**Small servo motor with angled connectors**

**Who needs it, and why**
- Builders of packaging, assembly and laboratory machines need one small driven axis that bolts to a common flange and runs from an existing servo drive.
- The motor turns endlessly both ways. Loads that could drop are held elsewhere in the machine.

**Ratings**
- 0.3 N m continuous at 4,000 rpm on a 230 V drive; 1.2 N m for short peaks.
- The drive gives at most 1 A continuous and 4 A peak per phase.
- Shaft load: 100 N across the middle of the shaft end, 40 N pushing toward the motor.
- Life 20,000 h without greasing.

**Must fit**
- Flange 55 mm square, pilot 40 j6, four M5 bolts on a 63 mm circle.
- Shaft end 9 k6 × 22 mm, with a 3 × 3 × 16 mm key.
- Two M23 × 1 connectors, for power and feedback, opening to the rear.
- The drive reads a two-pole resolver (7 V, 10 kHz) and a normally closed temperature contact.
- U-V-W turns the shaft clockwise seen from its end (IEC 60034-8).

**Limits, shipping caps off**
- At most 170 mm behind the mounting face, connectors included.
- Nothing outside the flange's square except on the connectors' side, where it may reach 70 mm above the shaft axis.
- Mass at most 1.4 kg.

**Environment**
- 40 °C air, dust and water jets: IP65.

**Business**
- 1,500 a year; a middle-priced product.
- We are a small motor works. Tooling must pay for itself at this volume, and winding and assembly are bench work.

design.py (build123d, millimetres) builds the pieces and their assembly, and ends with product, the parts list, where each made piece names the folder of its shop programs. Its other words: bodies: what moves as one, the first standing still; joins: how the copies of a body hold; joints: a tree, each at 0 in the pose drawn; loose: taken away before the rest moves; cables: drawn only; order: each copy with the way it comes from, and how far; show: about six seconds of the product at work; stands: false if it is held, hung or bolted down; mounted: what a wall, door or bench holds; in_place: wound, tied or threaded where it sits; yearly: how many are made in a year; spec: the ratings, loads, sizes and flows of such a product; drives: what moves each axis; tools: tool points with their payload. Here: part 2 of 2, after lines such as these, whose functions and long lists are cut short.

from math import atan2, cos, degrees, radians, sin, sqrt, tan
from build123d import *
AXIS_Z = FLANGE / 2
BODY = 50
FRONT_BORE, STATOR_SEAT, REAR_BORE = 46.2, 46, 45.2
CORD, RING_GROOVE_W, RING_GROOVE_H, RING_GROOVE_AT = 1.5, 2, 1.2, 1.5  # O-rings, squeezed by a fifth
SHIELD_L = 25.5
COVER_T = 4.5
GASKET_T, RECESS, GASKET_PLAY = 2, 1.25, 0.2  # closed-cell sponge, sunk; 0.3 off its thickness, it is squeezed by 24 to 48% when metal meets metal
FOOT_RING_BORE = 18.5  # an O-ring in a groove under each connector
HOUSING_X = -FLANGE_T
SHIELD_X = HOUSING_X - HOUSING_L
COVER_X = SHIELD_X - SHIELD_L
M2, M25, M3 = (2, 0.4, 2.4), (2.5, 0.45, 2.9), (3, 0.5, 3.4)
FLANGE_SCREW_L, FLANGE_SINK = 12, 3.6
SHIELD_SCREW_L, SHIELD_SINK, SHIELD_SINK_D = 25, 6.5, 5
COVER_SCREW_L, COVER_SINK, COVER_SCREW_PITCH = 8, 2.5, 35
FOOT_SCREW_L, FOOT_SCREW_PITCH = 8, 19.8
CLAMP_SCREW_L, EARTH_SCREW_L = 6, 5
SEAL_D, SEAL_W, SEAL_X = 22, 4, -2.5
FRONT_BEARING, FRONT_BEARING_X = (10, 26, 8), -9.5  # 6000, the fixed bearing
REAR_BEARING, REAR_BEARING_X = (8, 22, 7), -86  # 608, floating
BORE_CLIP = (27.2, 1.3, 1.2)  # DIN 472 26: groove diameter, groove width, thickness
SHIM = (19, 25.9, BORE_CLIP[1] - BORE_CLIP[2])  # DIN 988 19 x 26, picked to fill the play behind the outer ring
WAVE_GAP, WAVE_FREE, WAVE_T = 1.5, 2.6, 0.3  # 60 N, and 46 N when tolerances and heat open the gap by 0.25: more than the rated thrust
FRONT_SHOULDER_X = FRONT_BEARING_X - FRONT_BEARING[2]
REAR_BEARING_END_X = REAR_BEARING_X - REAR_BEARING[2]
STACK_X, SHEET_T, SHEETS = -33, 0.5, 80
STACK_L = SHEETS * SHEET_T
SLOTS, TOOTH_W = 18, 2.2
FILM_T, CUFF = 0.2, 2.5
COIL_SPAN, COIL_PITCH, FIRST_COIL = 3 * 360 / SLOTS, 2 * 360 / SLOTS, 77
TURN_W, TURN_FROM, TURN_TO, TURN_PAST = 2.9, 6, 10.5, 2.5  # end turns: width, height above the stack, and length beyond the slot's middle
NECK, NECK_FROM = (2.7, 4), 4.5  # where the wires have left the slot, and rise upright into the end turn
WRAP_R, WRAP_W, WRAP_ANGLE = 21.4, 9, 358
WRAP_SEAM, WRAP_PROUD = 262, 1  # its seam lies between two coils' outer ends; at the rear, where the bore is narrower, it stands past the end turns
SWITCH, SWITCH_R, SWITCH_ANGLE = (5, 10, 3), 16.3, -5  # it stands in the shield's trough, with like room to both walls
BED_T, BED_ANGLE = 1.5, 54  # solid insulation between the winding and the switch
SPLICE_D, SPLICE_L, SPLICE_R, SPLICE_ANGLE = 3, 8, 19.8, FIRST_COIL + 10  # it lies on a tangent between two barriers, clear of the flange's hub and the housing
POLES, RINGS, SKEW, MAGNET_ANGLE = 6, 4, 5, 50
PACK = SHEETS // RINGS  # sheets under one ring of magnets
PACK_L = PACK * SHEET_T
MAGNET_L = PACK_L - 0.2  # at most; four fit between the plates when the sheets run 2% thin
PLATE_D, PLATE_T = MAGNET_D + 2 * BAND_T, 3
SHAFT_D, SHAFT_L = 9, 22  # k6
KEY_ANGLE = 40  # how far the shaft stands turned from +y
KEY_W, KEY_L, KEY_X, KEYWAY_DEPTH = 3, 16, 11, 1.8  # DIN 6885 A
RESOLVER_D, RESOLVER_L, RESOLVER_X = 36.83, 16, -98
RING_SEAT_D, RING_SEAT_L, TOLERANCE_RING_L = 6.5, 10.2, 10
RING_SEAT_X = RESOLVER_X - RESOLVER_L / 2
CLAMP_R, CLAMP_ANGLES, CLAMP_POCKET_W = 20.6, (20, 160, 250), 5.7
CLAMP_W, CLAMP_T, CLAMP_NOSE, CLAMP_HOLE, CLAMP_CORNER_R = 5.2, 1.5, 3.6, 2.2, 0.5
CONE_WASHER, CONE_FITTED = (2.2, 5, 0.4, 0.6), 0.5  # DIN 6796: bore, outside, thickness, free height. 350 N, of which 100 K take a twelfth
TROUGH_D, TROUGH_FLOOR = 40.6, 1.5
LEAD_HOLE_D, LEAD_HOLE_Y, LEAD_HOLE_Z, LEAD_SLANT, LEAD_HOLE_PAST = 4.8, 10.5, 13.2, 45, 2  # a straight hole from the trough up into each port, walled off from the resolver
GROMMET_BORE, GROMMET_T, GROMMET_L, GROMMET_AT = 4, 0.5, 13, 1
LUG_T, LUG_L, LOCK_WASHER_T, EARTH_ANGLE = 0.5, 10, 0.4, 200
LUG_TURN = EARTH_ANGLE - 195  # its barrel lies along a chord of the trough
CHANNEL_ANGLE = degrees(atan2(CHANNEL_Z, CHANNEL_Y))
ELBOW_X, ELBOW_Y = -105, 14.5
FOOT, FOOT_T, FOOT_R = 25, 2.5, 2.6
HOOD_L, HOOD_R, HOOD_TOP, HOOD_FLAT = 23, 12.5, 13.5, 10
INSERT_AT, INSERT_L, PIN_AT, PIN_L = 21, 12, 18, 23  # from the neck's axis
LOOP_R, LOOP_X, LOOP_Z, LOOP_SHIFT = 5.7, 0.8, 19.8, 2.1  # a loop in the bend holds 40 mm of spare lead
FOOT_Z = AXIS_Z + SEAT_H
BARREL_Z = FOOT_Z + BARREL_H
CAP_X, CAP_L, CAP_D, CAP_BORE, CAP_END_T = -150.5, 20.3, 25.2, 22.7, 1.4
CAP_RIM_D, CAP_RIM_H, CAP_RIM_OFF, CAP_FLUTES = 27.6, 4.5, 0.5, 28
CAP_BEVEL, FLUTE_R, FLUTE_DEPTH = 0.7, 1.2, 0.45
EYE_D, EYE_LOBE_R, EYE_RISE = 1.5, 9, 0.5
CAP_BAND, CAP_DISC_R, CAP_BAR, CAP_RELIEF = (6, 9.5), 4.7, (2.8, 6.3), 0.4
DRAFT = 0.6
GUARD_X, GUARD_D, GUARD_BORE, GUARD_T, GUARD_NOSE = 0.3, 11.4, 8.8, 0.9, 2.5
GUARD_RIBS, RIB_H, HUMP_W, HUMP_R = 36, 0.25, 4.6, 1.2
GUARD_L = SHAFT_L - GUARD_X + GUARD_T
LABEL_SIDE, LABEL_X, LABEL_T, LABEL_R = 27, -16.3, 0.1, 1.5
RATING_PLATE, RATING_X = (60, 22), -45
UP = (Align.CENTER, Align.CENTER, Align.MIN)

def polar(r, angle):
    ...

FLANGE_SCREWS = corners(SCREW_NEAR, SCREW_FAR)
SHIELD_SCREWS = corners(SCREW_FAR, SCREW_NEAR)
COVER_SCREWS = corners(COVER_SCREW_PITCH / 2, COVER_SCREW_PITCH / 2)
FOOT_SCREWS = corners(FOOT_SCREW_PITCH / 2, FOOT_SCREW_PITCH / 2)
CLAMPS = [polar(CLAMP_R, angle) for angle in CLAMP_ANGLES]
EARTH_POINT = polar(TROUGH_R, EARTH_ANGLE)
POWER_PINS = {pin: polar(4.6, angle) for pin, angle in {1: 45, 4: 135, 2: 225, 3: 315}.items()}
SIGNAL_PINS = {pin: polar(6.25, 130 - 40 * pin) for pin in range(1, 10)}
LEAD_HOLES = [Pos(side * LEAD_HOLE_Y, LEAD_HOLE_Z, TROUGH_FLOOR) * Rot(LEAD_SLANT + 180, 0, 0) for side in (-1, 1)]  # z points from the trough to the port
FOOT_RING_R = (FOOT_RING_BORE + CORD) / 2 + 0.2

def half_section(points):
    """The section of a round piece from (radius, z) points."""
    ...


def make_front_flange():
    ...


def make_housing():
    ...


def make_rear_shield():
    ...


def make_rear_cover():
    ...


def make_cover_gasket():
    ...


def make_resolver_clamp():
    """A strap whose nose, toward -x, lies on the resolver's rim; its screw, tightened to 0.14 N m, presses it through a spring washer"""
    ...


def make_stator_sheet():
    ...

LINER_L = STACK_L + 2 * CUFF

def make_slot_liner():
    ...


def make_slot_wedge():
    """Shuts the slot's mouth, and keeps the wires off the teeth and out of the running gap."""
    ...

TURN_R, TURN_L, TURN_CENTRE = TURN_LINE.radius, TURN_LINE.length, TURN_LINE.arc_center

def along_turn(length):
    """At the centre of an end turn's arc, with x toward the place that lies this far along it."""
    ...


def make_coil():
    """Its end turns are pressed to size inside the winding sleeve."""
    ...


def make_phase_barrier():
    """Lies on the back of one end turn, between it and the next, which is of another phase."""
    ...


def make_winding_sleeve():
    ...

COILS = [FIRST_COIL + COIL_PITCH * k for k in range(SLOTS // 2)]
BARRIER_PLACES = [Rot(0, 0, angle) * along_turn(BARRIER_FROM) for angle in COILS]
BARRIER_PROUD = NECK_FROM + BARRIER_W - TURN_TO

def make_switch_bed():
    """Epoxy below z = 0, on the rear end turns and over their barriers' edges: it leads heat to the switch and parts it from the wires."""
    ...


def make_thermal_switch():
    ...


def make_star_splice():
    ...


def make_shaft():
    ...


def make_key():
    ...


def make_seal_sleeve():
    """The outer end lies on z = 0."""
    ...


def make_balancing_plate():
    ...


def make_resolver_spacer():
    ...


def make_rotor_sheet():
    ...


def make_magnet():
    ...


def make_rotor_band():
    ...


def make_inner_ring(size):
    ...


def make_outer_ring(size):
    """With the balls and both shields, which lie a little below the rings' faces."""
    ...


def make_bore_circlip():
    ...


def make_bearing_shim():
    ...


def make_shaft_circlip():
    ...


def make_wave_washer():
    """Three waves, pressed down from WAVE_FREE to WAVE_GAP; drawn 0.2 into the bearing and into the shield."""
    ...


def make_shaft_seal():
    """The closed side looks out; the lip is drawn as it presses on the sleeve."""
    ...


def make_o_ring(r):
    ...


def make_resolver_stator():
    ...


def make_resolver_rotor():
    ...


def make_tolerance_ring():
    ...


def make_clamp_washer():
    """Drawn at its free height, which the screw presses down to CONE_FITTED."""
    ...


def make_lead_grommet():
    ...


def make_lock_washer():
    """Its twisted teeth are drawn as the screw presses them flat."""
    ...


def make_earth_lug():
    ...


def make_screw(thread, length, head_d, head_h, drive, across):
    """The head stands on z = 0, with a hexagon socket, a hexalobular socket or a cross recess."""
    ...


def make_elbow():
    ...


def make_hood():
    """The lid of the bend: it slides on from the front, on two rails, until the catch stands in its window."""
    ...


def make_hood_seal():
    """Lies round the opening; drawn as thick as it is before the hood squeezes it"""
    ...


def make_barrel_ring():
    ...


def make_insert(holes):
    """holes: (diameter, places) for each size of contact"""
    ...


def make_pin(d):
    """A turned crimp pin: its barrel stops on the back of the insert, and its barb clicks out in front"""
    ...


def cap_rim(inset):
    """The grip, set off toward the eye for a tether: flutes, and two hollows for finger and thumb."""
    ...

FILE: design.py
def make_dust_cap():
    """The closed end lies on z = 0."""
    r, bore = CAP_D / 2, CAP_BORE / 2
    lean = CAP_L * tan(radians(DRAFT))
    with BuildPart() as cap:
        loft([cap_rim(0.08), Pos(0, 0, CAP_RIM_H) * cap_rim(0)], ruled=True)
        with Locations((CAP_RIM_OFF, 0)):  # the grip's outer edge is bevelled
            Cone(CAP_RIM_D / 2 - CAP_BEVEL, CAP_RIM_D / 2 - CAP_BEVEL + CAP_RIM_H, CAP_RIM_H, align=UP, mode=Mode.INTERSECT)
        revolve(half_section([(0, CAP_RIM_H), (r, CAP_RIM_H), (r - lean, CAP_L), (0, CAP_L)]))
        with BuildSketch(Plane.XZ) as room:  # it wedges on the crests of the M23 thread
            Polygon((0, CAP_END_T), (bore, CAP_END_T), (bore + lean, CAP_L), (0, CAP_L), align=None)
            fillet(room.vertices().group_by(Axis.Y)[0].sort_by(Axis.X)[-1], 0.6)
        revolve(mode=Mode.SUBTRACT)
        with BuildSketch():  # relief in its end: a sunk band that a bar crosses, and a sunk disc
            Circle(CAP_BAND[1])
            Circle(CAP_BAND[0], mode=Mode.SUBTRACT)
            with Locations((0, -sum(CAP_BAR) / 2)):
                Rectangle(CAP_D, CAP_BAR[1] - CAP_BAR[0], mode=Mode.SUBTRACT)
            Circle(CAP_DISC_R)
        extrude(amount=CAP_RELIEF, mode=Mode.SUBTRACT)
        with Locations((r + EYE_D / 2, 0)):
            Cone(EYE_D / 2, EYE_D / 2 - 0.1, CAP_RIM_H, align=UP, mode=Mode.SUBTRACT)
    return cap.part


def make_shaft_protector():
    """The mouth lies on z = 0; a hump on +x takes the key."""
    r, bore, root = GUARD_D / 2, GUARD_BORE / 2, RIB_H + 0.05
    key_top, key_end = SHAFT_D / 2 - KEYWAY_DEPTH + KEY_W, KEY_X + KEY_L / 2 - GUARD_X + 0.3
    ribbed = GUARD_L - GUARD_NOSE
    with BuildSketch() as ribs:
        Polygon(*[polar(r - (RIB_H if k % 4 > 1 else 0), 90 * (k - 0.5) / GUARD_RIBS) for k in range(4 * GUARD_RIBS)], align=None)
    with BuildSketch() as hump:
        Polygon((0, 2 * RIB_H - r), (key_top + GUARD_T, -HUMP_W / 2), (key_top + GUARD_T, HUMP_W / 2), (0, r - 2 * RIB_H), align=None)
        fillet(hump.vertices().group_by(Axis.X)[-1], HUMP_R)
    taper = 1 - ribbed * tan(radians(DRAFT)) / r
    with BuildPart() as guard:
        Cone(r - root, r * taper - root, GUARD_L, align=UP)
        fillet(guard.edges().filter_by(GeomType.CIRCLE).sort_by(Axis.Z)[-1], GUARD_NOSE - 0.5)
        loft([ribs.sketch, Pos(0, 0, ribbed) * scale(ribs.sketch, taper, about=(0, 0, 0), mode=Mode.PRIVATE)], ruled=True)
        loft([hump.sketch, Pos(0, 0, key_end + GUARD_T) * scale(hump.sketch, taper, about=(0, 0, 0), mode=Mode.PRIVATE)], ruled=True)
        Cylinder(bore, GUARD_L - GUARD_T, align=UP, mode=Mode.SUBTRACT)
        Box(key_top + 0.05, KEY_W + 0.1, key_end, align=(Align.MIN, Align.CENTER, Align.MIN), mode=Mode.SUBTRACT)
    return guard.part


def make_warning_label():
    with BuildPart() as label:
        with BuildSketch() as outline:
            RegularPolygon(LABEL_SIDE / sqrt(3), 3, rotation=180)
            fillet(outline.vertices(), LABEL_R)
        extrude(amount=LABEL_T)
    return label.part


def make_rating_plate():
    with BuildPart() as plate:
        with BuildSketch():
            RectangleRounded(*RATING_PLATE, LABEL_R)
        extrude(amount=LABEL_T)
    return plate.part


# ======================================================================== assembly
def at(x, turn=0, across=(0, 0)):
    """On the motor's axis at x, or beside it; the piece's z points along the shaft."""
    return Pos(x, across[0], AXIS_Z + across[1]) * Plane.YZ.location * Rot(0, 0, turn)


def facing_back(x, across):
    return at(x, 0, across) * Rot(180, 0, 0)


def in_barrel(side, depth, across=(0, 0)):
    return at(ELBOW_X - depth, 0, (side * ELBOW_Y + across[0], BARREL_Z - AXIS_Z + across[1]))


POWER, FEEDBACK = -1, 1  # the side of each connector
FRONT_TURNS_X, REAR_TURNS_X = STACK_X + TURN_TO, STACK_X - STACK_L - TURN_TO
GASKET_SINK = (GASKET_T + RECESS) / 2
CLAMP_X = RESOLVER_X - RESOLVER_L
TROUGH_X = SHIELD_X + TROUGH_FLOOR
RING_AT = RING_GROOVE_AT + RING_GROOVE_W / 2
SPLICE = at(FRONT_TURNS_X, SPLICE_ANGLE) * Pos(SPLICE_R, 0)
CLAMP_TOP_X = CLAMP_X - CLAMP_T

if __name__ == "__main__":
    stator_sheet, rotor_sheet, magnet = make_stator_sheet(), make_rotor_sheet(), make_magnet()
    liner, wedge, coil, barrier, wrap = make_slot_liner(), make_slot_wedge(), make_coil(), make_phase_barrier(), make_winding_sleeve()
    plate, clamp, clamp_washer = make_balancing_plate(), make_resolver_clamp(), make_clamp_washer()
    grommet, foot_ring, cap = make_lead_grommet(), make_o_ring(FOOT_RING_R), make_dust_cap()
    elbow, hood, hood_seal, barrel_ring = make_elbow(), make_hood(), make_hood_seal(), make_barrel_ring()
    power_pin, signal_pin = make_pin(2), make_pin(1)
    power_insert = make_insert([(2.8, POWER_PINS.values()), (1.8, [polar(7, 90 * k) for k in range(4)])])
    signal_insert = make_insert([(1.8, [*SIGNAL_PINS.values(), *[polar(2.2, 90 + 120 * k) for k in range(3)]])])
    flange_screw = make_screw(M3, FLANGE_SCREW_L, 5.5, 3, "hexagon", 2.5)
    shield_screw = make_screw(M25, SHIELD_SCREW_L, 4.5, 2.5, "hexagon", 2)
    cover_screw = make_screw(M3, COVER_SCREW_L, 5.5, 2.4, "hexalobular", 2.8)
    foot_screw = make_screw(M25, FOOT_SCREW_L, 4.5, 1.85, "hexalobular", 2.4)
    clamp_screw = make_screw(M2, CLAMP_SCREW_L, 4, 1.6, "cross", 2)
    earth_screw = make_screw(M3, EARTH_SCREW_L, 5.6, 2.4, "cross", 3)
    sides = (POWER, FEEDBACK)

    assembly = Compound(children=[
        at(0) * make_front_flange(),  # Front flange-1
        at(HOUSING_X) * make_housing(),  # Housing-1
        at(SHIELD_X) * make_rear_shield(),  # Rear shield-1
        at(COVER_X - GASKET_SINK) * make_cover_gasket(),  # Cover gasket-1
        at(COVER_X) * make_rear_cover(),  # Rear cover-1
        at(HOUSING_X - RING_AT) * make_o_ring((FRONT_BORE - RING_GROOVE_H) / 2),  # Front O-ring-1
        at(SHIELD_X + RING_AT) * make_o_ring((REAR_BORE - RING_GROOVE_H) / 2),  # Rear O-ring-1
        *[at(-FLANGE_SINK, 0, place) * flange_screw for place in FLANGE_SCREWS],  # Flange screw
        *[facing_back(SHIELD_X - SHIELD_L + SHIELD_SINK, place) * shield_screw for place in SHIELD_SCREWS],  # Shield screw
        *[facing_back(COVER_X - COVER_T + COVER_SINK, place) * cover_screw for place in COVER_SCREWS],  # Cover screw

        *[at(STACK_X - SHEET_T * (k + 1), FIRST_COIL) * stator_sheet for k in range(SHEETS)],  # Stator sheet
        *[at(STACK_X - STACK_L - CUFF, FIRST_COIL + 360 * k / SLOTS) * liner for k in range(SLOTS)],  # Slot liner
        *[at(STACK_X - STACK_L / 2, angle) * coil for angle in COILS],  # Coil
        *[at(STACK_X - STACK_L - CUFF, FIRST_COIL + 360 * k / SLOTS) * wedge for k in range(SLOTS)],  # Slot wedge
        *[at(x) * place * barrier for x in (STACK_X + NECK_FROM, REAR_TURNS_X - BARRIER_PROUD) for place in BARRIER_PLACES],  # Phase barrier
        *[at(x, WRAP_SEAM) * wrap for x in (FRONT_TURNS_X - WRAP_W, REAR_TURNS_X - WRAP_PROUD)],  # Winding sleeve
        at(REAR_TURNS_X) * make_switch_bed(),  # Switch bed-1
        at(REAR_TURNS_X - BED_T, SWITCH_ANGLE, polar(SWITCH_R, SWITCH_ANGLE)) * make_thermal_switch(),  # Thermal switch-1
        SPLICE * make_star_splice(),  # Star splice-1
        at(TROUGH_X, LUG_TURN, EARTH_POINT) * make_earth_lug(),  # Earth lug-1
        at(TROUGH_X + LUG_T, 0, EARTH_POINT) * make_lock_washer(),  # Lock washer-1
        at(TROUGH_X + LUG_T + LOCK_WASHER_T, 0, EARTH_POINT) * earth_screw,  # Earth screw-1
        *[at(SHIELD_X) * place * Pos(0, 0, GROMMET_AT) * grommet for place in LEAD_HOLES],  # Lead grommet

        at(0, KEY_ANGLE) * make_shaft(),  # Shaft-1
        at(KEY_X, KEY_ANGLE, polar(SHAFT_D / 2 - KEYWAY_DEPTH, KEY_ANGLE)) * make_key(),  # Key-1
        *[at(STACK_X - SHEET_T * (k + 1), SKEW * (k // PACK)) * rotor_sheet for k in range(SHEETS)],  # Rotor sheet
        *[at(STACK_X - PACK_L * ring - (PACK_L + MAGNET_L) / 2, 360 * pole / POLES + SKEW * ring) * magnet for ring in range(RINGS) for pole in range(POLES)],  # Magnet
        *[at(x) * plate for x in (STACK_X, STACK_X - STACK_L - PLATE_T)],  # Balancing plate
        at(STACK_X - STACK_L) * make_rotor_band(),  # Rotor band-1
        at(FRONT_SHOULDER_X) * make_inner_ring(FRONT_BEARING),  # Front inner ring-1
        at(FRONT_SHOULDER_X) * make_outer_ring(FRONT_BEARING),  # Front outer ring-1
        at(REAR_BEARING_END_X) * make_inner_ring(REAR_BEARING),  # Rear inner ring-1
        at(REAR_BEARING_END_X) * make_outer_ring(REAR_BEARING),  # Rear outer ring-1
        at(FRONT_SHOULDER_X - SHIM[2]) * make_bearing_shim(),  # Bearing shim-1
        at(FRONT_SHOULDER_X - BORE_CLIP[1]) * make_bore_circlip(),  # Bore circlip-1
        at(FRONT_BEARING_X) * make_shaft_circlip(),  # Shaft circlip-1
        at(REAR_BEARING_END_X - WAVE_GAP / 2) * make_wave_washer(),  # Wave washer-1
        facing_back(0, (0, 0)) * make_seal_sleeve(),  # Seal sleeve-1
        at(SEAL_X) * make_shaft_seal(),  # Shaft seal-1

        at(RESOLVER_X) * make_resolver_spacer(),  # Resolver spacer-1
        at(RING_SEAT_X - TOLERANCE_RING_L / 2) * make_tolerance_ring(),  # Tolerance ring-1
        at(CLAMP_X) * make_resolver_rotor(),  # Resolver rotor-1
        at(RESOLVER_X) * make_resolver_stator(),  # Resolver stator-1
        *[at(CLAMP_X, angle, place) * Rot(180, 0, 0) * clamp for angle, place in zip(CLAMP_ANGLES, CLAMPS)],  # Resolver clamp
        *[facing_back(CLAMP_TOP_X + (CONE_WASHER[3] - CONE_FITTED) / 2, place) * clamp_washer for place in CLAMPS],  # Clamp washer
        *[facing_back(CLAMP_TOP_X - CONE_FITTED, place) * clamp_screw for place in CLAMPS],  # Clamp screw

        *[Pos(ELBOW_X, side * ELBOW_Y, FOOT_Z - RING_GROOVE_H / 2) * foot_ring for side in sides],  # Foot O-ring
        Pos(ELBOW_X, POWER * ELBOW_Y, FOOT_Z) * elbow,  # Power elbow-1
        Pos(ELBOW_X, POWER * ELBOW_Y, FOOT_Z) * hood,  # Power hood-1
        Pos(ELBOW_X, POWER * ELBOW_Y, FOOT_Z) * hood_seal,  # Power hood seal-1
        in_barrel(POWER, INSERT_AT) * power_insert,  # Power insert-1
        *[in_barrel(POWER, PIN_AT, POWER_PINS[pin]) * power_pin for pin in (1, 2, 3, 4)],  # Power pin
        Pos(ELBOW_X, FEEDBACK * ELBOW_Y, FOOT_Z) * elbow,  # Feedback elbow-1
        Pos(ELBOW_X, FEEDBACK * ELBOW_Y, FOOT_Z) * hood,  # Feedback hood-1
        Pos(ELBOW_X, FEEDBACK * ELBOW_Y, FOOT_Z) * hood_seal,  # Feedback hood seal-1
        in_barrel(FEEDBACK, INSERT_AT) * signal_insert,  # Feedback insert-1
        *[in_barrel(FEEDBACK, PIN_AT, SIGNAL_PINS[pin]) * signal_pin for pin in range(2, 10)],  # Feedback pin
        in_barrel(POWER, HOOD_L + 1.6) * barrel_ring,  # Power O-ring-1
        in_barrel(FEEDBACK, HOOD_L + 1.6) * barrel_ring,  # Feedback O-ring-1
        *[Pos(ELBOW_X + x, side * ELBOW_Y + y, FOOT_Z + FOOT_T) * foot_screw for side in sides for x, y in FOOT_SCREWS],  # Foot screw

        *[at(CAP_X, turn, (side * ELBOW_Y, BARREL_Z - AXIS_Z)) * cap for side, turn in zip(sides, (180, 90))],  # Dust cap
        at(GUARD_X, KEY_ANGLE) * make_shaft_protector(),  # Shaft protector-1
        Pos(LABEL_X, 0, AXIS_Z + BODY / 2) * make_warning_label(),  # Warning label-1
        Pos(RATING_X, BODY / 2, AXIS_Z) * Rot(-90, 0, 0) * make_rating_plate(),  # Rating plate-1
    ])


# ======================================================================== leads
def ring_point(r, angle, x):
    y, z = polar(r, angle)
    return [x, y, AXIS_Z + z]


def tangent(angle, way=1):
    return [0, *polar(way, angle + 90)]


BACK, FORWARD, UPWARD = [-1, 0, 0], [1, 0, 0], [0, 0, 1]


def lead(d, colour, *points):
    return {"d": d, "finish": f"{colour} plastic", "through": [["stator", list(place), list(way)] for place, way in points]}


def on_turn(coil, along, x):
    """On the middle line of a coil's end turn."""
    return tuple((at(x, COILS[coil]) * along_turn(along) * Pos(TURN_R, 0)).position)


def in_bundle(x, y, z, heading, lane):
    """One lead of a bundle that heads this many degrees up from +x; its lane lies beside the bundle's middle, and to the left of it."""
    (dx, dz), (beside, left) = polar(1, heading), lane
    return (x - left * dz, y + beside, z + left * dx), (dx, 0, dz)


def through_the_wall(side, lane):
    """Straight through the sleeved hole of that side, from the trough into the port."""
    places = [polar(along, 180 - LEAD_SLANT) for along in (0, GROMMET_AT + GROMMET_L + 1)]
    return [in_bundle(TROUGH_X + dx, side * LEAD_HOLE_Y, AXIS_Z + LEAD_HOLE_Z + dz, 180 - LEAD_SLANT, lane) for dx, dz in places]

def up_the_elbow(side, pin, lane):
    """Up the neck, once round the spare loop and past itself, and along the barrel to the pin's crimp."""
    x, y, z = ELBOW_X + LOOP_X, side * ELBOW_Y, FOOT_Z + LOOP_Z
    loop = [(polar(LOOP_R, heading + 90), heading, shift * side * LOOP_SHIFT) for heading, shift in ((90, -1), (0, -0.4), (-90, 0.4), (-180, 1))]
    return [in_bundle(x - LOOP_R, y - side * LOOP_SHIFT, FOOT_Z + 10, 90, lane),
            *[in_bundle(x + dx, y + dy, z + dz, heading, lane) for (dx, dz), heading, dy in loop],
            in_bundle(x - LOOP_R - 1, y + side * LOOP_SHIFT, BARREL_Z - 2, 150, lane),
            ((ELBOW_X - PIN_AT, y + pin[0], BARREL_Z + pin[1]), BACK)]


def power_lead(colour, pin, lane, *start):
    return lead(1.2, colour, *start, *through_the_wall(POWER, lane), *up_the_elbow(POWER, POWER_PINS[pin], lane))


def thermal_lead(pin, out):
    dy, dz = polar(SWITCH[1] / 2, SWITCH_ANGLE + 90)
    x, y, z = ring_point(SWITCH_R + out, SWITCH_ANGLE, REAR_TURNS_X - BED_T - SWITCH[2] / 2)
    return lead(1.2, "white", ((x, y + dy, z + dz), tangent(SWITCH_ANGLE)), *through_the_wall(FEEDBACK, (0, -out)),
                *up_the_elbow(FEEDBACK, SIGNAL_PINS[pin], (-1.35, -out)))


def resolver_lead(colour, pin, k):
    beside, left = 0.9 * (k // 2) - 0.25, 0.65 if k % 2 else -0.65
    angle = CHANNEL_ANGLE - 3 * (k // 2 - 1)
    start = ring_point(RESOLVER_D / 2 + 0.8, angle, RESOLVER_X - 10 - left)
    return lead(0.8, colour, (start, [0, *polar(1, angle - 5)]), *up_the_elbow(FEEDBACK, SIGNAL_PINS[pin], (beside, left)))


def coil_link(k):
    """From the end of one coil to the start of the next of its phase, in a sleeve over the front barriers."""
    start, x = COILS[k], FRONT_TURNS_X + 0.4
    return lead(0.8, "amber", (on_turn(k, 8, x), [0.5, *polar(1, start + 115)]), (ring_point(17.4, start + 45, x + 1.2), tangent(start + 42)),
                (ring_point(19.4, start + 98, x + 1.2), tangent(start + 92)), (on_turn(k + 3, -1, x), [-0.5, *polar(1, start + 205)]))


def star_lead(k):
    """From the end of a phase, in a sleeve over the links, into the open end of the star splice."""
    start, x, out = COILS[k] - 360, FRONT_TURNS_X + 0.4, 0.9 * (7 - k)
    mouth = SPLICE * Pos(out, -SPLICE_L / 2, SPLICE_D / 2)
    over = [(ring_point(19.8 + out, angle, x + 2.2), tangent(angle)) for angle in (start + 25 + 30 * j for j in range(2 * (8 - k) - 1))]
    return lead(0.8, "amber", (on_turn(k, 1, x), [0.8, *polar(1, start + 90)]), *over, (mouth.position, mouth.y_axis.direction))


LUG_WAY = polar(1, 90 + LUG_TURN)
LUG_END = (TROUGH_X + 1.05, EARTH_POINT[0] + LUG_L * LUG_WAY[0], AXIS_Z + EARTH_POINT[1] + LUG_L * LUG_WAY[1])


# ======================================================================== product
def copies(name, count):
    return [f"{name}-{k + 1}" for k in range(count)]


def made(folder, material, finish, **more):
    return {"folder": folder, "material": material, "finish": finish, **more}


def bought(name, material, finish, grams, **more):
    return {"bought": name, "material": material, "finish": finish, "grams": grams, **more}


def shank(thread, length):
    return [{"male": True, "d": thread[0], "pitch": thread[1], "from": [0, 0, 0], "to": [0, 0, -length]}]


def put(names, way, travel):
    return {"put": [names] if isinstance(names, str) else names, "from": way, "travel": travel}


PAINT = "#222224 paint"  # joint faces, seats, threads and the earth point are masked
POWER_SOCKET = "M23 angled receptacle, power, 8-pole, 630 V 20 A, with snap-on hood and four crimp pins"
FEEDBACK_SOCKET = "M23 angled receptacle, signal, 12-pole, 125 V 7 A, with snap-on hood and eight crimp pins"
RESOLVER = "hollow-shaft resolver size 15, 8 mm bore, two-pole, 7 V 10 kHz, ratio 0.5"
# clearance C3: the tight seats and the warm shaft take up all of a normal bearing's
FIXED_BEARING, FLOATING_BEARING = "deep-groove ball bearing 6000-2Z/C3", "deep-groove ball bearing 608-2Z/C3"
STATOR_SHEETS, ROTOR_SHEETS, MAGNETS = copies("Stator sheet", SHEETS), copies("Rotor sheet", SHEETS), copies("Magnet", POLES * RINGS)
LINERS, COIL_NAMES, BARRIERS = copies("Slot liner", SLOTS), copies("Coil", len(COILS)), copies("Phase barrier", 2 * len(COILS))
WEDGES = copies("Slot wedge", SLOTS)
PACKS = [ROTOR_SHEETS[k:k + PACK] for k in range(0, SHEETS, PACK)]
CONNECTORS = {"Power": 4, "Feedback": 8}  # and their pins
LAMINATE = "class F aramid-polyester-aramid laminate"

product = {
    "name": "Brushless servo motor, 55 mm flange, with resolver and angled connectors",
    "yearly": 1500,
    "pieces": {
        "Front flange": made("front_flange", "aluminium 6061-T6", PAINT),  # mounting face and pilot are masked and stay bright; one finish for all
        "Housing": made("housing", "aluminium 6063-T6", PAINT),
        "Rear shield": made("rear_shield", "aluminium 6063-T6", PAINT),
        "Rear cover": made("rear_cover", "aluminium 6061-T6", PAINT),
        "Cover gasket": made("cover_gasket", "foam", "black rubber"),  # closed-cell silicone sponge, for 200 C
        "Stator sheet": made("stator_sheet", "electrical steel M400-50A", "steel"),
        "Slot liner": made("slot_liner", "PET", "#e8e2cc plastic", flexible=True),
        "Slot wedge": made("slot_wedge", "PET", "#e8e2cc plastic", flexible=True),
        "Phase barrier": made("phase_barrier", "PET", "#e8e2cc plastic", flexible=True),
        "Winding sleeve": made("winding_sleeve", "PET", "#e8e2cc plastic", flexible=True),
        "Shaft": made("shaft", "steel C45", "steel"),
        "Rotor sheet": made("rotor_sheet", "electrical steel M400-50A", "steel"),
        "Balancing plate": made("balancing_plate", "brass C360", "brass"),
        "Seal sleeve": made("seal_sleeve", "bearing steel 100Cr6", "blackened steel"),
        "Resolver spacer": made("resolver_spacer", "brass C360", "brass"),
        "Resolver clamp": made("resolver_clamp", "structural steel S355", "zinc steel"),
        "Dust cap": made("dust_cap", "TPU", "#1e1e20 plastic"),
        "Shaft protector": made("shaft_protector", "TPE", "#1e1e20 plastic"),
        "Warning label": made("warning_label", "PET", "#f0dc1e plastic"),
        "Rating plate": made("rating_plate", "PET", "#d8d8d8 plastic"),

        "Coil": bought("enamelled copper winding wire 0.355 mm, class F, 73 turns", "copper", "copper", 10),
        "Rotor band": bought("glass banding tape in epoxy, 0.08 mm, three layers", "glass", "#8a7a3c plastic", 1.5),
        "Thermal switch": bought("bimetal thermal switch, normally closed, 145 C, 250 V 2.5 A, case and sleeved leads with reinforced insulation, 4 kV", "PBT-GF30", "white plastic", 1),
        "Switch bed": bought("heat-conducting epoxy resin, class F, 15 kV/mm", "resin", "#3a5a8c plastic", 0.4),
        "Star splice": bought("insulated crimp splice for magnet wire, 6 A", "brass C260", "white plastic", 0.4),
        "Earth lug": bought("crimp ring terminal DIN 46234, 3-0.5", "copper", "tin", 0.2),
        "Lock washer": bought("toothed lock washer DIN 6797 A 3.2", "spring steel", "zinc steel", 0.05),
        "Lead grommet": bought(f"silicone sleeving {GROMMET_BORE} x {GROMMET_T}, cut {GROMMET_L} long", "silicone", "white rubber", 0.05),
        "Magnet": bought("NdFeB arc magnet N35SH, R11.85 x R9.6 x 9.8, 50 degrees", "NdFeB", "nickel", 1.6),
        "Key": bought("parallel key DIN 6885 A 3x3x16", "steel C45", "steel", 1.1),
        "Front inner ring": bought(FIXED_BEARING, "bearing steel 100Cr6", "steel", 5),
        "Front outer ring": bought(FIXED_BEARING, "bearing steel 100Cr6", "steel", 14),
        "Rear inner ring": bought(FLOATING_BEARING, "bearing steel 100Cr6", "steel", 3),
        "Rear outer ring": bought(FLOATING_BEARING, "bearing steel 100Cr6", "steel", 9),
        "Bore circlip": bought("circlip DIN 472 26x1.2", "spring steel", "blackened steel", 1.6, flexible=True),
        "Bearing shim": bought("shim ring DIN 988 19x26x0.1", "steel", "steel", 0.2),
        "Shaft circlip": bought("circlip DIN 471 10x1", "spring steel", "blackened steel", 0.4, flexible=True),
        "Wave washer": bought(f"wave spring washer for a 22 mm bearing, free height {WAVE_FREE}, 60 N at {WAVE_GAP}", "spring steel", "blackened steel", 0.4, flexible=True),
        "Shaft seal": bought("radial shaft seal 15x22x4, FKM", "rubber FKM", "#5c2a20 rubber", 1.5),
        "Front O-ring": bought("ORING 43.5x1.5", "rubber NBR", "black rubber", 0.3),
        "Rear O-ring": bought("ORING 42.5x1.5", "rubber NBR", "black rubber", 0.3),
        "Foot O-ring": bought(f"ORING {FOOT_RING_BORE}x{CORD}", "rubber NBR", "black rubber", 0.1),
        "Resolver stator": bought(RESOLVER, "steel", "steel", 45),
        "Resolver rotor": bought(RESOLVER, "steel", "steel", 18),
        "Tolerance ring": bought("tolerance ring BN 8 x 10, for a shaft groove of 6.5, 1 N m", "stainless spring steel 301", "stainless steel", 0.4, flexible=True),
        "Clamp washer": bought(f"conical spring washer DIN 6796 2, free height {CONE_WASHER[3]}, 350 N at {CONE_FITTED}", "spring steel", "blackened steel", 0.05, flexible=True),
        "Power elbow": bought(POWER_SOCKET, "zinc", PAINT, 48),
        "Power hood": bought(POWER_SOCKET, "zinc", PAINT, 22),
        "Power hood seal": bought(POWER_SOCKET, "rubber FKM", "black rubber", 0.2),
        "Power insert": bought(POWER_SOCKET, "PA6-GF30 V0", "orange plastic", 4),
        "Power O-ring": bought(POWER_SOCKET, "rubber FKM", "black rubber", 0.2),  # the cable's plug squeezes it
        "Power pin": bought(POWER_SOCKET, "brass C360", "gold", 0.9),
        "Feedback elbow": bought(FEEDBACK_SOCKET, "zinc", PAINT, 48),
        "Feedback hood": bought(FEEDBACK_SOCKET, "zinc", PAINT, 22),
        "Feedback hood seal": bought(FEEDBACK_SOCKET, "rubber FKM", "black rubber", 0.2),
        "Feedback insert": bought(FEEDBACK_SOCKET, "PA6-GF30 V0", "grey plastic", 4),
        "Feedback O-ring": bought(FEEDBACK_SOCKET, "rubber FKM", "black rubber", 0.2),
        "Feedback pin": bought(FEEDBACK_SOCKET, "brass C360", "gold", 0.3),
        "Flange screw": {"bought": f"ISO4762 M3x{FLANGE_SCREW_L}", "finish": "blackened steel"},
        "Shield screw": {"bought": f"ISO4762 M2.5x{SHIELD_SCREW_L}", "finish": "blackened steel"},
        "Cover screw": bought(f"hexalobular cheese head screw ISO 14580 M3x{COVER_SCREW_L}", "steel", "blackened steel", 0.8, threads=shank(M3, COVER_SCREW_L)),
        "Foot screw": bought(f"hexalobular cheese head screw ISO 14580 M2.5x{FOOT_SCREW_L}", "steel", "blackened steel", 0.5, threads=shank(M25, FOOT_SCREW_L)),
        "Clamp screw": {"bought": f"ISO7045 M2x{CLAMP_SCREW_L}"},
        "Earth screw": {"bought": f"ISO7045 M3x{EARTH_SCREW_L}"},
    },
    "bodies": {
        "stator": ["Front flange-1", "Housing-1"],
        "rotor": ["Shaft-1", "Key-1", *ROTOR_SHEETS, *MAGNETS, *copies("Balancing plate", 2), "Rotor band-1", "Front inner ring-1", "Rear inner ring-1",
                  "Shaft circlip-1", "Seal sleeve-1", "Resolver spacer-1", "Tolerance ring-1", "Resolver rotor-1"],
        "protector": ["Shaft protector-1"], "power cap": ["Dust cap-1"], "feedback cap": ["Dust cap-2"],
    },
    "joins": [
        *[[a, b, "weld"] for a, b in zip(STATOR_SHEETS, STATOR_SHEETS[1:])],  # six laser beads along the stack
        *[[sheet, "Housing-1", "press"] for sheet in STATOR_SHEETS],  # shrunk in on retaining compound for 180 C
        *[[liner, STATOR_SHEETS[SHEETS // 2], "glue"] for liner in LINERS],
        *[[coil, films[(2 * k + step) % SLOTS], "glue"] for k, coil in enumerate(COIL_NAMES) for step in (0, 3) for films in (LINERS, WEDGES)],
        *[[barrier, COIL_NAMES[k % len(COILS)], "glue"] for k, barrier in enumerate(BARRIERS)],
        *[[sleeve, "Coil-1", "glue"] for sleeve in copies("Winding sleeve", 2)],
        ["Switch bed-1", "Coil-7", "glue"], ["Thermal switch-1", "Switch bed-1", "glue"], ["Star splice-1", "Coil-1", "glue"],
        *[[grommet, "Rear shield-1", "press"] for grommet in copies("Lead grommet", 2)],
        *[[a, b, "weld"] for pack in PACKS for a, b in zip(pack, pack[1:])],  # a laser bead along each rib
        *[[sheet, "Shaft-1", "press"] for sheet in ROTOR_SHEETS],  # on the knurl
        *[[magnet, PACKS[k // POLES][PACK // 2], "glue"] for k, magnet in enumerate(MAGNETS)],
        *[["Rotor band-1", magnet, "glue"] for magnet in MAGNETS[::POLES]],
        *[[piece, "Shaft-1", "press"] for piece in (*copies("Balancing plate", 2), "Front inner ring-1", "Rear inner ring-1", "Seal sleeve-1", "Key-1",
                                                    "Tolerance ring-1")],
        ["Resolver rotor-1", "Tolerance ring-1", "press"],
        ["Front outer ring-1", "Front flange-1", "press"], ["Shaft seal-1", "Front flange-1", "press"],
        *[[f"{name} {piece}-1", f"{name} elbow-1", "snap"] for name in CONNECTORS for piece in ("hood", "insert")],
        *[[pin, f"{name} insert-1", "snap"] for name, pins in CONNECTORS.items() for pin in copies(f"{name} pin", pins)],
        ["Warning label-1", "Housing-1", "glue"], ["Rating plate-1", "Housing-1", "glue"],
    ],
    "joints": [
        {"name": "shaft", "type": "hinge", "on": "stator", "moves": "rotor", "at": [0, 0, AXIS_Z], "axis": FORWARD},
        # the three shipping caps only stick there, and are pulled off before the motor runs
        {"name": "protector off", "type": "slide", "on": "rotor", "moves": "protector", "at": [KEY_X, 0, AXIS_Z], "axis": FORWARD, "range": [0, 35], "loose": True},
        *[{"name": f"{cap} off", "type": "slide", "on": "stator", "moves": cap, "at": [CAP_X + CAP_L / 2, side * ELBOW_Y, BARREL_Z], "axis": BACK, "range": [0, 30], "loose": True}
          for cap, side in (("power cap", POWER), ("feedback cap", FEEDBACK))],
    ],
    # 219 turns and 5.8 ohms a phase, 0.30 mWb a pole, 0.38 N m/A when warm: 0.3 N m at 0.8 A, 1.2 N m at 3.2 A; 100 V between phases at 4,000 rpm.
    "drives": [{"joint": "shaft", "by": [STATOR_SHEETS[SHEETS // 2], MAGNETS[2 * POLES]], "rated": 0.3, "peak": 1.2, "speed": 4000 * 6, "brake": False}],
    "tools": [{"on": "Shaft-1", "at": [KEY_X, 0, AXIS_Z], "payload_kg": 10}],  # 100 N across the shaft end
    # The drive stands in a cabinet of its own and holds the fuses, the overload trip and the safe torque off; the motor has no brake, fan or board.
    # Power: three phases from the drive's 325 V link, 0.8 A, 3.2 A peak. Pins 1 U, 4 V, 3 W by 0.35 mm2 leads to coils 1, 3 and 2,
    #   so that U, V, W turn the shaft clockwise as seen from its end (IEC 60034-8), the way that the resolver counts up;
    #   every third coil is in series, and coils 7, 8 and 9 end in the star splice. Pin 2, earth, goes to its own lug on the rear shield;
    #   bare joint faces earth the housing, flange, cover and connector shells.
    # Resolver: 7 V at 10 kHz, 40 mA, on feedback pins 5 and 9; sine on 4 and 8, cosine on 3 and 7, to the drive's resolver input.
    # Thermal switch: 24 V, 10 mA, on feedback pins 2 and 6, to the drive's motor temperature input. Its case and the glass-silicone sleeves
    #   of its leads are reinforced insulation, tested at 4 kV against the winding; the leads lie in the trough, and have their own hole.
    # Phase and earth leads reach their port through a sleeved hole, apart from all signals. Every lead has a spare loop in its elbow.
    "cables": [
        power_lead("black", 1, (0.65, -0.65), (on_turn(0, 17, REAR_TURNS_X), [-1, 0.3, 0])),
        power_lead("brown", 4, (-0.65, -0.65), (on_turn(2, 1, REAR_TURNS_X), [-1, 0.4, 2])),
        power_lead("grey", 3, (0.65, 0.65), (on_turn(1, 8, REAR_TURNS_X), [-1, 1, -0.3])),
        power_lead("green", 2, (-0.65, 0.65), (LUG_END, [0, *LUG_WAY]), (ring_point(17, 150, TROUGH_X + 2), [0.4, *polar(1, 50)])),
        *[coil_link(k) for k in range(6)],
        *[star_lead(k) for k in range(6, 9)],
        thermal_lead(2, 0.65), thermal_lead(6, -0.65),
        *[resolver_lead(colour, pin, k) for k, (colour, pin) in enumerate((("blue", 8), ("violet", 7), ("black", 9), ("orange", 5), ("red", 3), ("yellow", 4)))],
    ],
    "order": [
        {"group": "wound stator", "steps": [
            {"put": STATOR_SHEETS[:1]}, *[put(sheet, BACK, 5) for sheet in STATOR_SHEETS[1:]],
            put(LINERS, FORWARD, LINER_L + 5),
            *[{"put": [coil], "in_place": "wound"} for coil in COIL_NAMES],
            put(WEDGES, FORWARD, LINER_L + 15),
            put(BARRIERS[:len(COILS)], FORWARD, 10), put(BARRIERS[len(COILS):], BACK, 10),
            put("Winding sleeve-1", FORWARD, 15), put("Winding sleeve-2", BACK, 15),
            put("Star splice-1", FORWARD, 10), {"put": ["Switch bed-1"], "in_place": "poured"}, put("Thermal switch-1", BACK, 10)]},
        {"group": "shield", "steps": [
            {"put": ["Rear shield-1"]}, put("Rear O-ring-1", FORWARD, 10), put(copies("Lead grommet", 2), [-cos(radians(LEAD_SLANT)), 0, sin(radians(LEAD_SLANT))], 30),
            put("Earth lug-1", FORWARD, 10), put("Lock washer-1", FORWARD, 10), put("Earth screw-1", FORWARD, 15)]},
        *[{"group": f"pack {k + 1}", "steps": [{"put": pack[:1]}, *[put(sheet, BACK, 5) for sheet in pack[1:]]]} for k, pack in enumerate(PACKS)],
        # the press holds the shaft by its keyway and each pack by its ribs, one step of skew further each time
        {"group": "rotor", "steps": [
            {"put": ["Shaft-1"]}, put("Balancing plate-1", BACK, 90), *[put(f"@pack {k + 1}", BACK, 90) for k in range(RINGS)],
            *[put(magnet, [0, *polar(1, 360 * (k % POLES) / POLES + SKEW * (k // POLES) + MAGNET_ANGLE / 2)], 10) for k, magnet in enumerate(MAGNETS)],
            put("Balancing plate-2", BACK, 50), {"put": ["Rotor band-1"], "in_place": "wound"},  # then cured, balanced and magnetised
            put(["Rear inner ring-1", "Rear outer ring-1"], BACK, 35)]},  # pressed by its inner ring, with the shaft's collar on the anvil
        {"group": "flange", "steps": [
            {"put": ["Front flange-1"]}, put(["Front inner ring-1", "Front outer ring-1"], BACK, 20), put("Bearing shim-1", BACK, 10), put("Bore circlip-1", BACK, 10),
            put("Front O-ring-1", BACK, 20)]},
        # the shaft stands on the anvil by its tail; a tube through the seal's bore presses the front bearing on by its inner ring, so no force passes the balls
        {"group": "drive end", "steps": [
            {"put": ["@rotor"]}, put("@flange", FORWARD, 50), put("Shaft circlip-1", FORWARD, 40), put("Seal sleeve-1", FORWARD, 40)]},
        {"put": ["Housing-1"]},
        put("@wound stator", FORWARD, 90),  # into the housing at 200 C; it needs no closer clocking than its leads do
        put("@shield", BACK, 15), put(copies("Shield screw", 4), BACK, 35),
        put("Resolver stator-1", BACK, 25), put(copies("Resolver clamp", 3), BACK, 10),
        put(copies("Clamp washer", 3), BACK, 10), put(copies("Clamp screw", 3), BACK, 15),  # each washer comes captive on its screw
        put(copies("Foot O-ring", 2), UPWARD, 10), *[put([f"{name} elbow-1", f"{name} O-ring-1"], UPWARD, 40) for name in CONNECTORS],
        put(copies("Foot screw", 8), UPWARD, 45),
        # the leads rise straight out of the open bend and are passed down the barrel. Outside its mouth they are crimped and clicked into the insert;
        # the insert latches at its shoulder, the spare length is laid in a loop, and the hood shuts the bend
        *[{"group": f"{name} contacts", "steps": [{"put": [f"{name} insert-1"]}, put(copies(f"{name} pin", pins), FORWARD, 25)]} for name, pins in CONNECTORS.items()],
        *[put(f"@{name} contacts", BACK, 30) for name in CONNECTORS],
        *[put([f"{name} hood-1", f"{name} hood seal-1"], FORWARD, 40) for name in CONNECTORS],
        put("Wave washer-1", FORWARD, 95),
        put("@drive end", FORWARD, 115), put(copies("Flange screw", 4), FORWARD, 20), put("Shaft seal-1", FORWARD, 35),
        # direct current locks the shaft; the resolver's rotor is pressed home on the spacer with its slot at the zero, and its stator is trimmed by up to 4 degrees and clamped
        put("Resolver spacer-1", BACK, 30), put("Tolerance ring-1", BACK, 20), put("Resolver rotor-1", BACK, 25),
        put("Cover gasket-1", BACK, 10), put("Rear cover-1", BACK, 10), put(copies("Cover screw", 4), BACK, 15),
        put("Key-1", [0, *polar(1, KEY_ANGLE)], 10), put("Warning label-1", UPWARD, 10), put("Rating plate-1", [0, 1, 0], 10),
        put("Dust cap-1", BACK, 25), put("Dust cap-2", BACK, 25), put("Shaft protector-1", FORWARD, 30),
    ],
    "show": [{"move": {"protector off": 35, "power cap off": 30, "feedback cap off": 30}, "seconds": 1}, {"move": {"shaft": 90}, "seconds": 0.7}, {"move": {"shaft": -180}, "seconds": 1}, {"move": {"shaft": 1440}, "seconds": 2.5, "steady": True},
             {"move": {"shaft": 1080}, "seconds": 1}],
    "stands": False,
    "mounted": ["Front flange-1"],
    "spec": {"grams": 1100, "size": [174, 57, 91], "volts": 230, "watts": 130, "ip": 65, "mates": [["Front flange-1", "PCD 63"]],
             "loads": [{"on": "Shaft-1", "newtons": 100, "way": [0, 0, -1], "at": [KEY_X, 0, AXIS_Z]},
                       {"on": "Shaft-1", "newtons": 40, "way": BACK, "at": [SHAFT_L, 0, AXIS_Z]}, {"joint": "shaft", "newton_metres": 1.2}]},
}
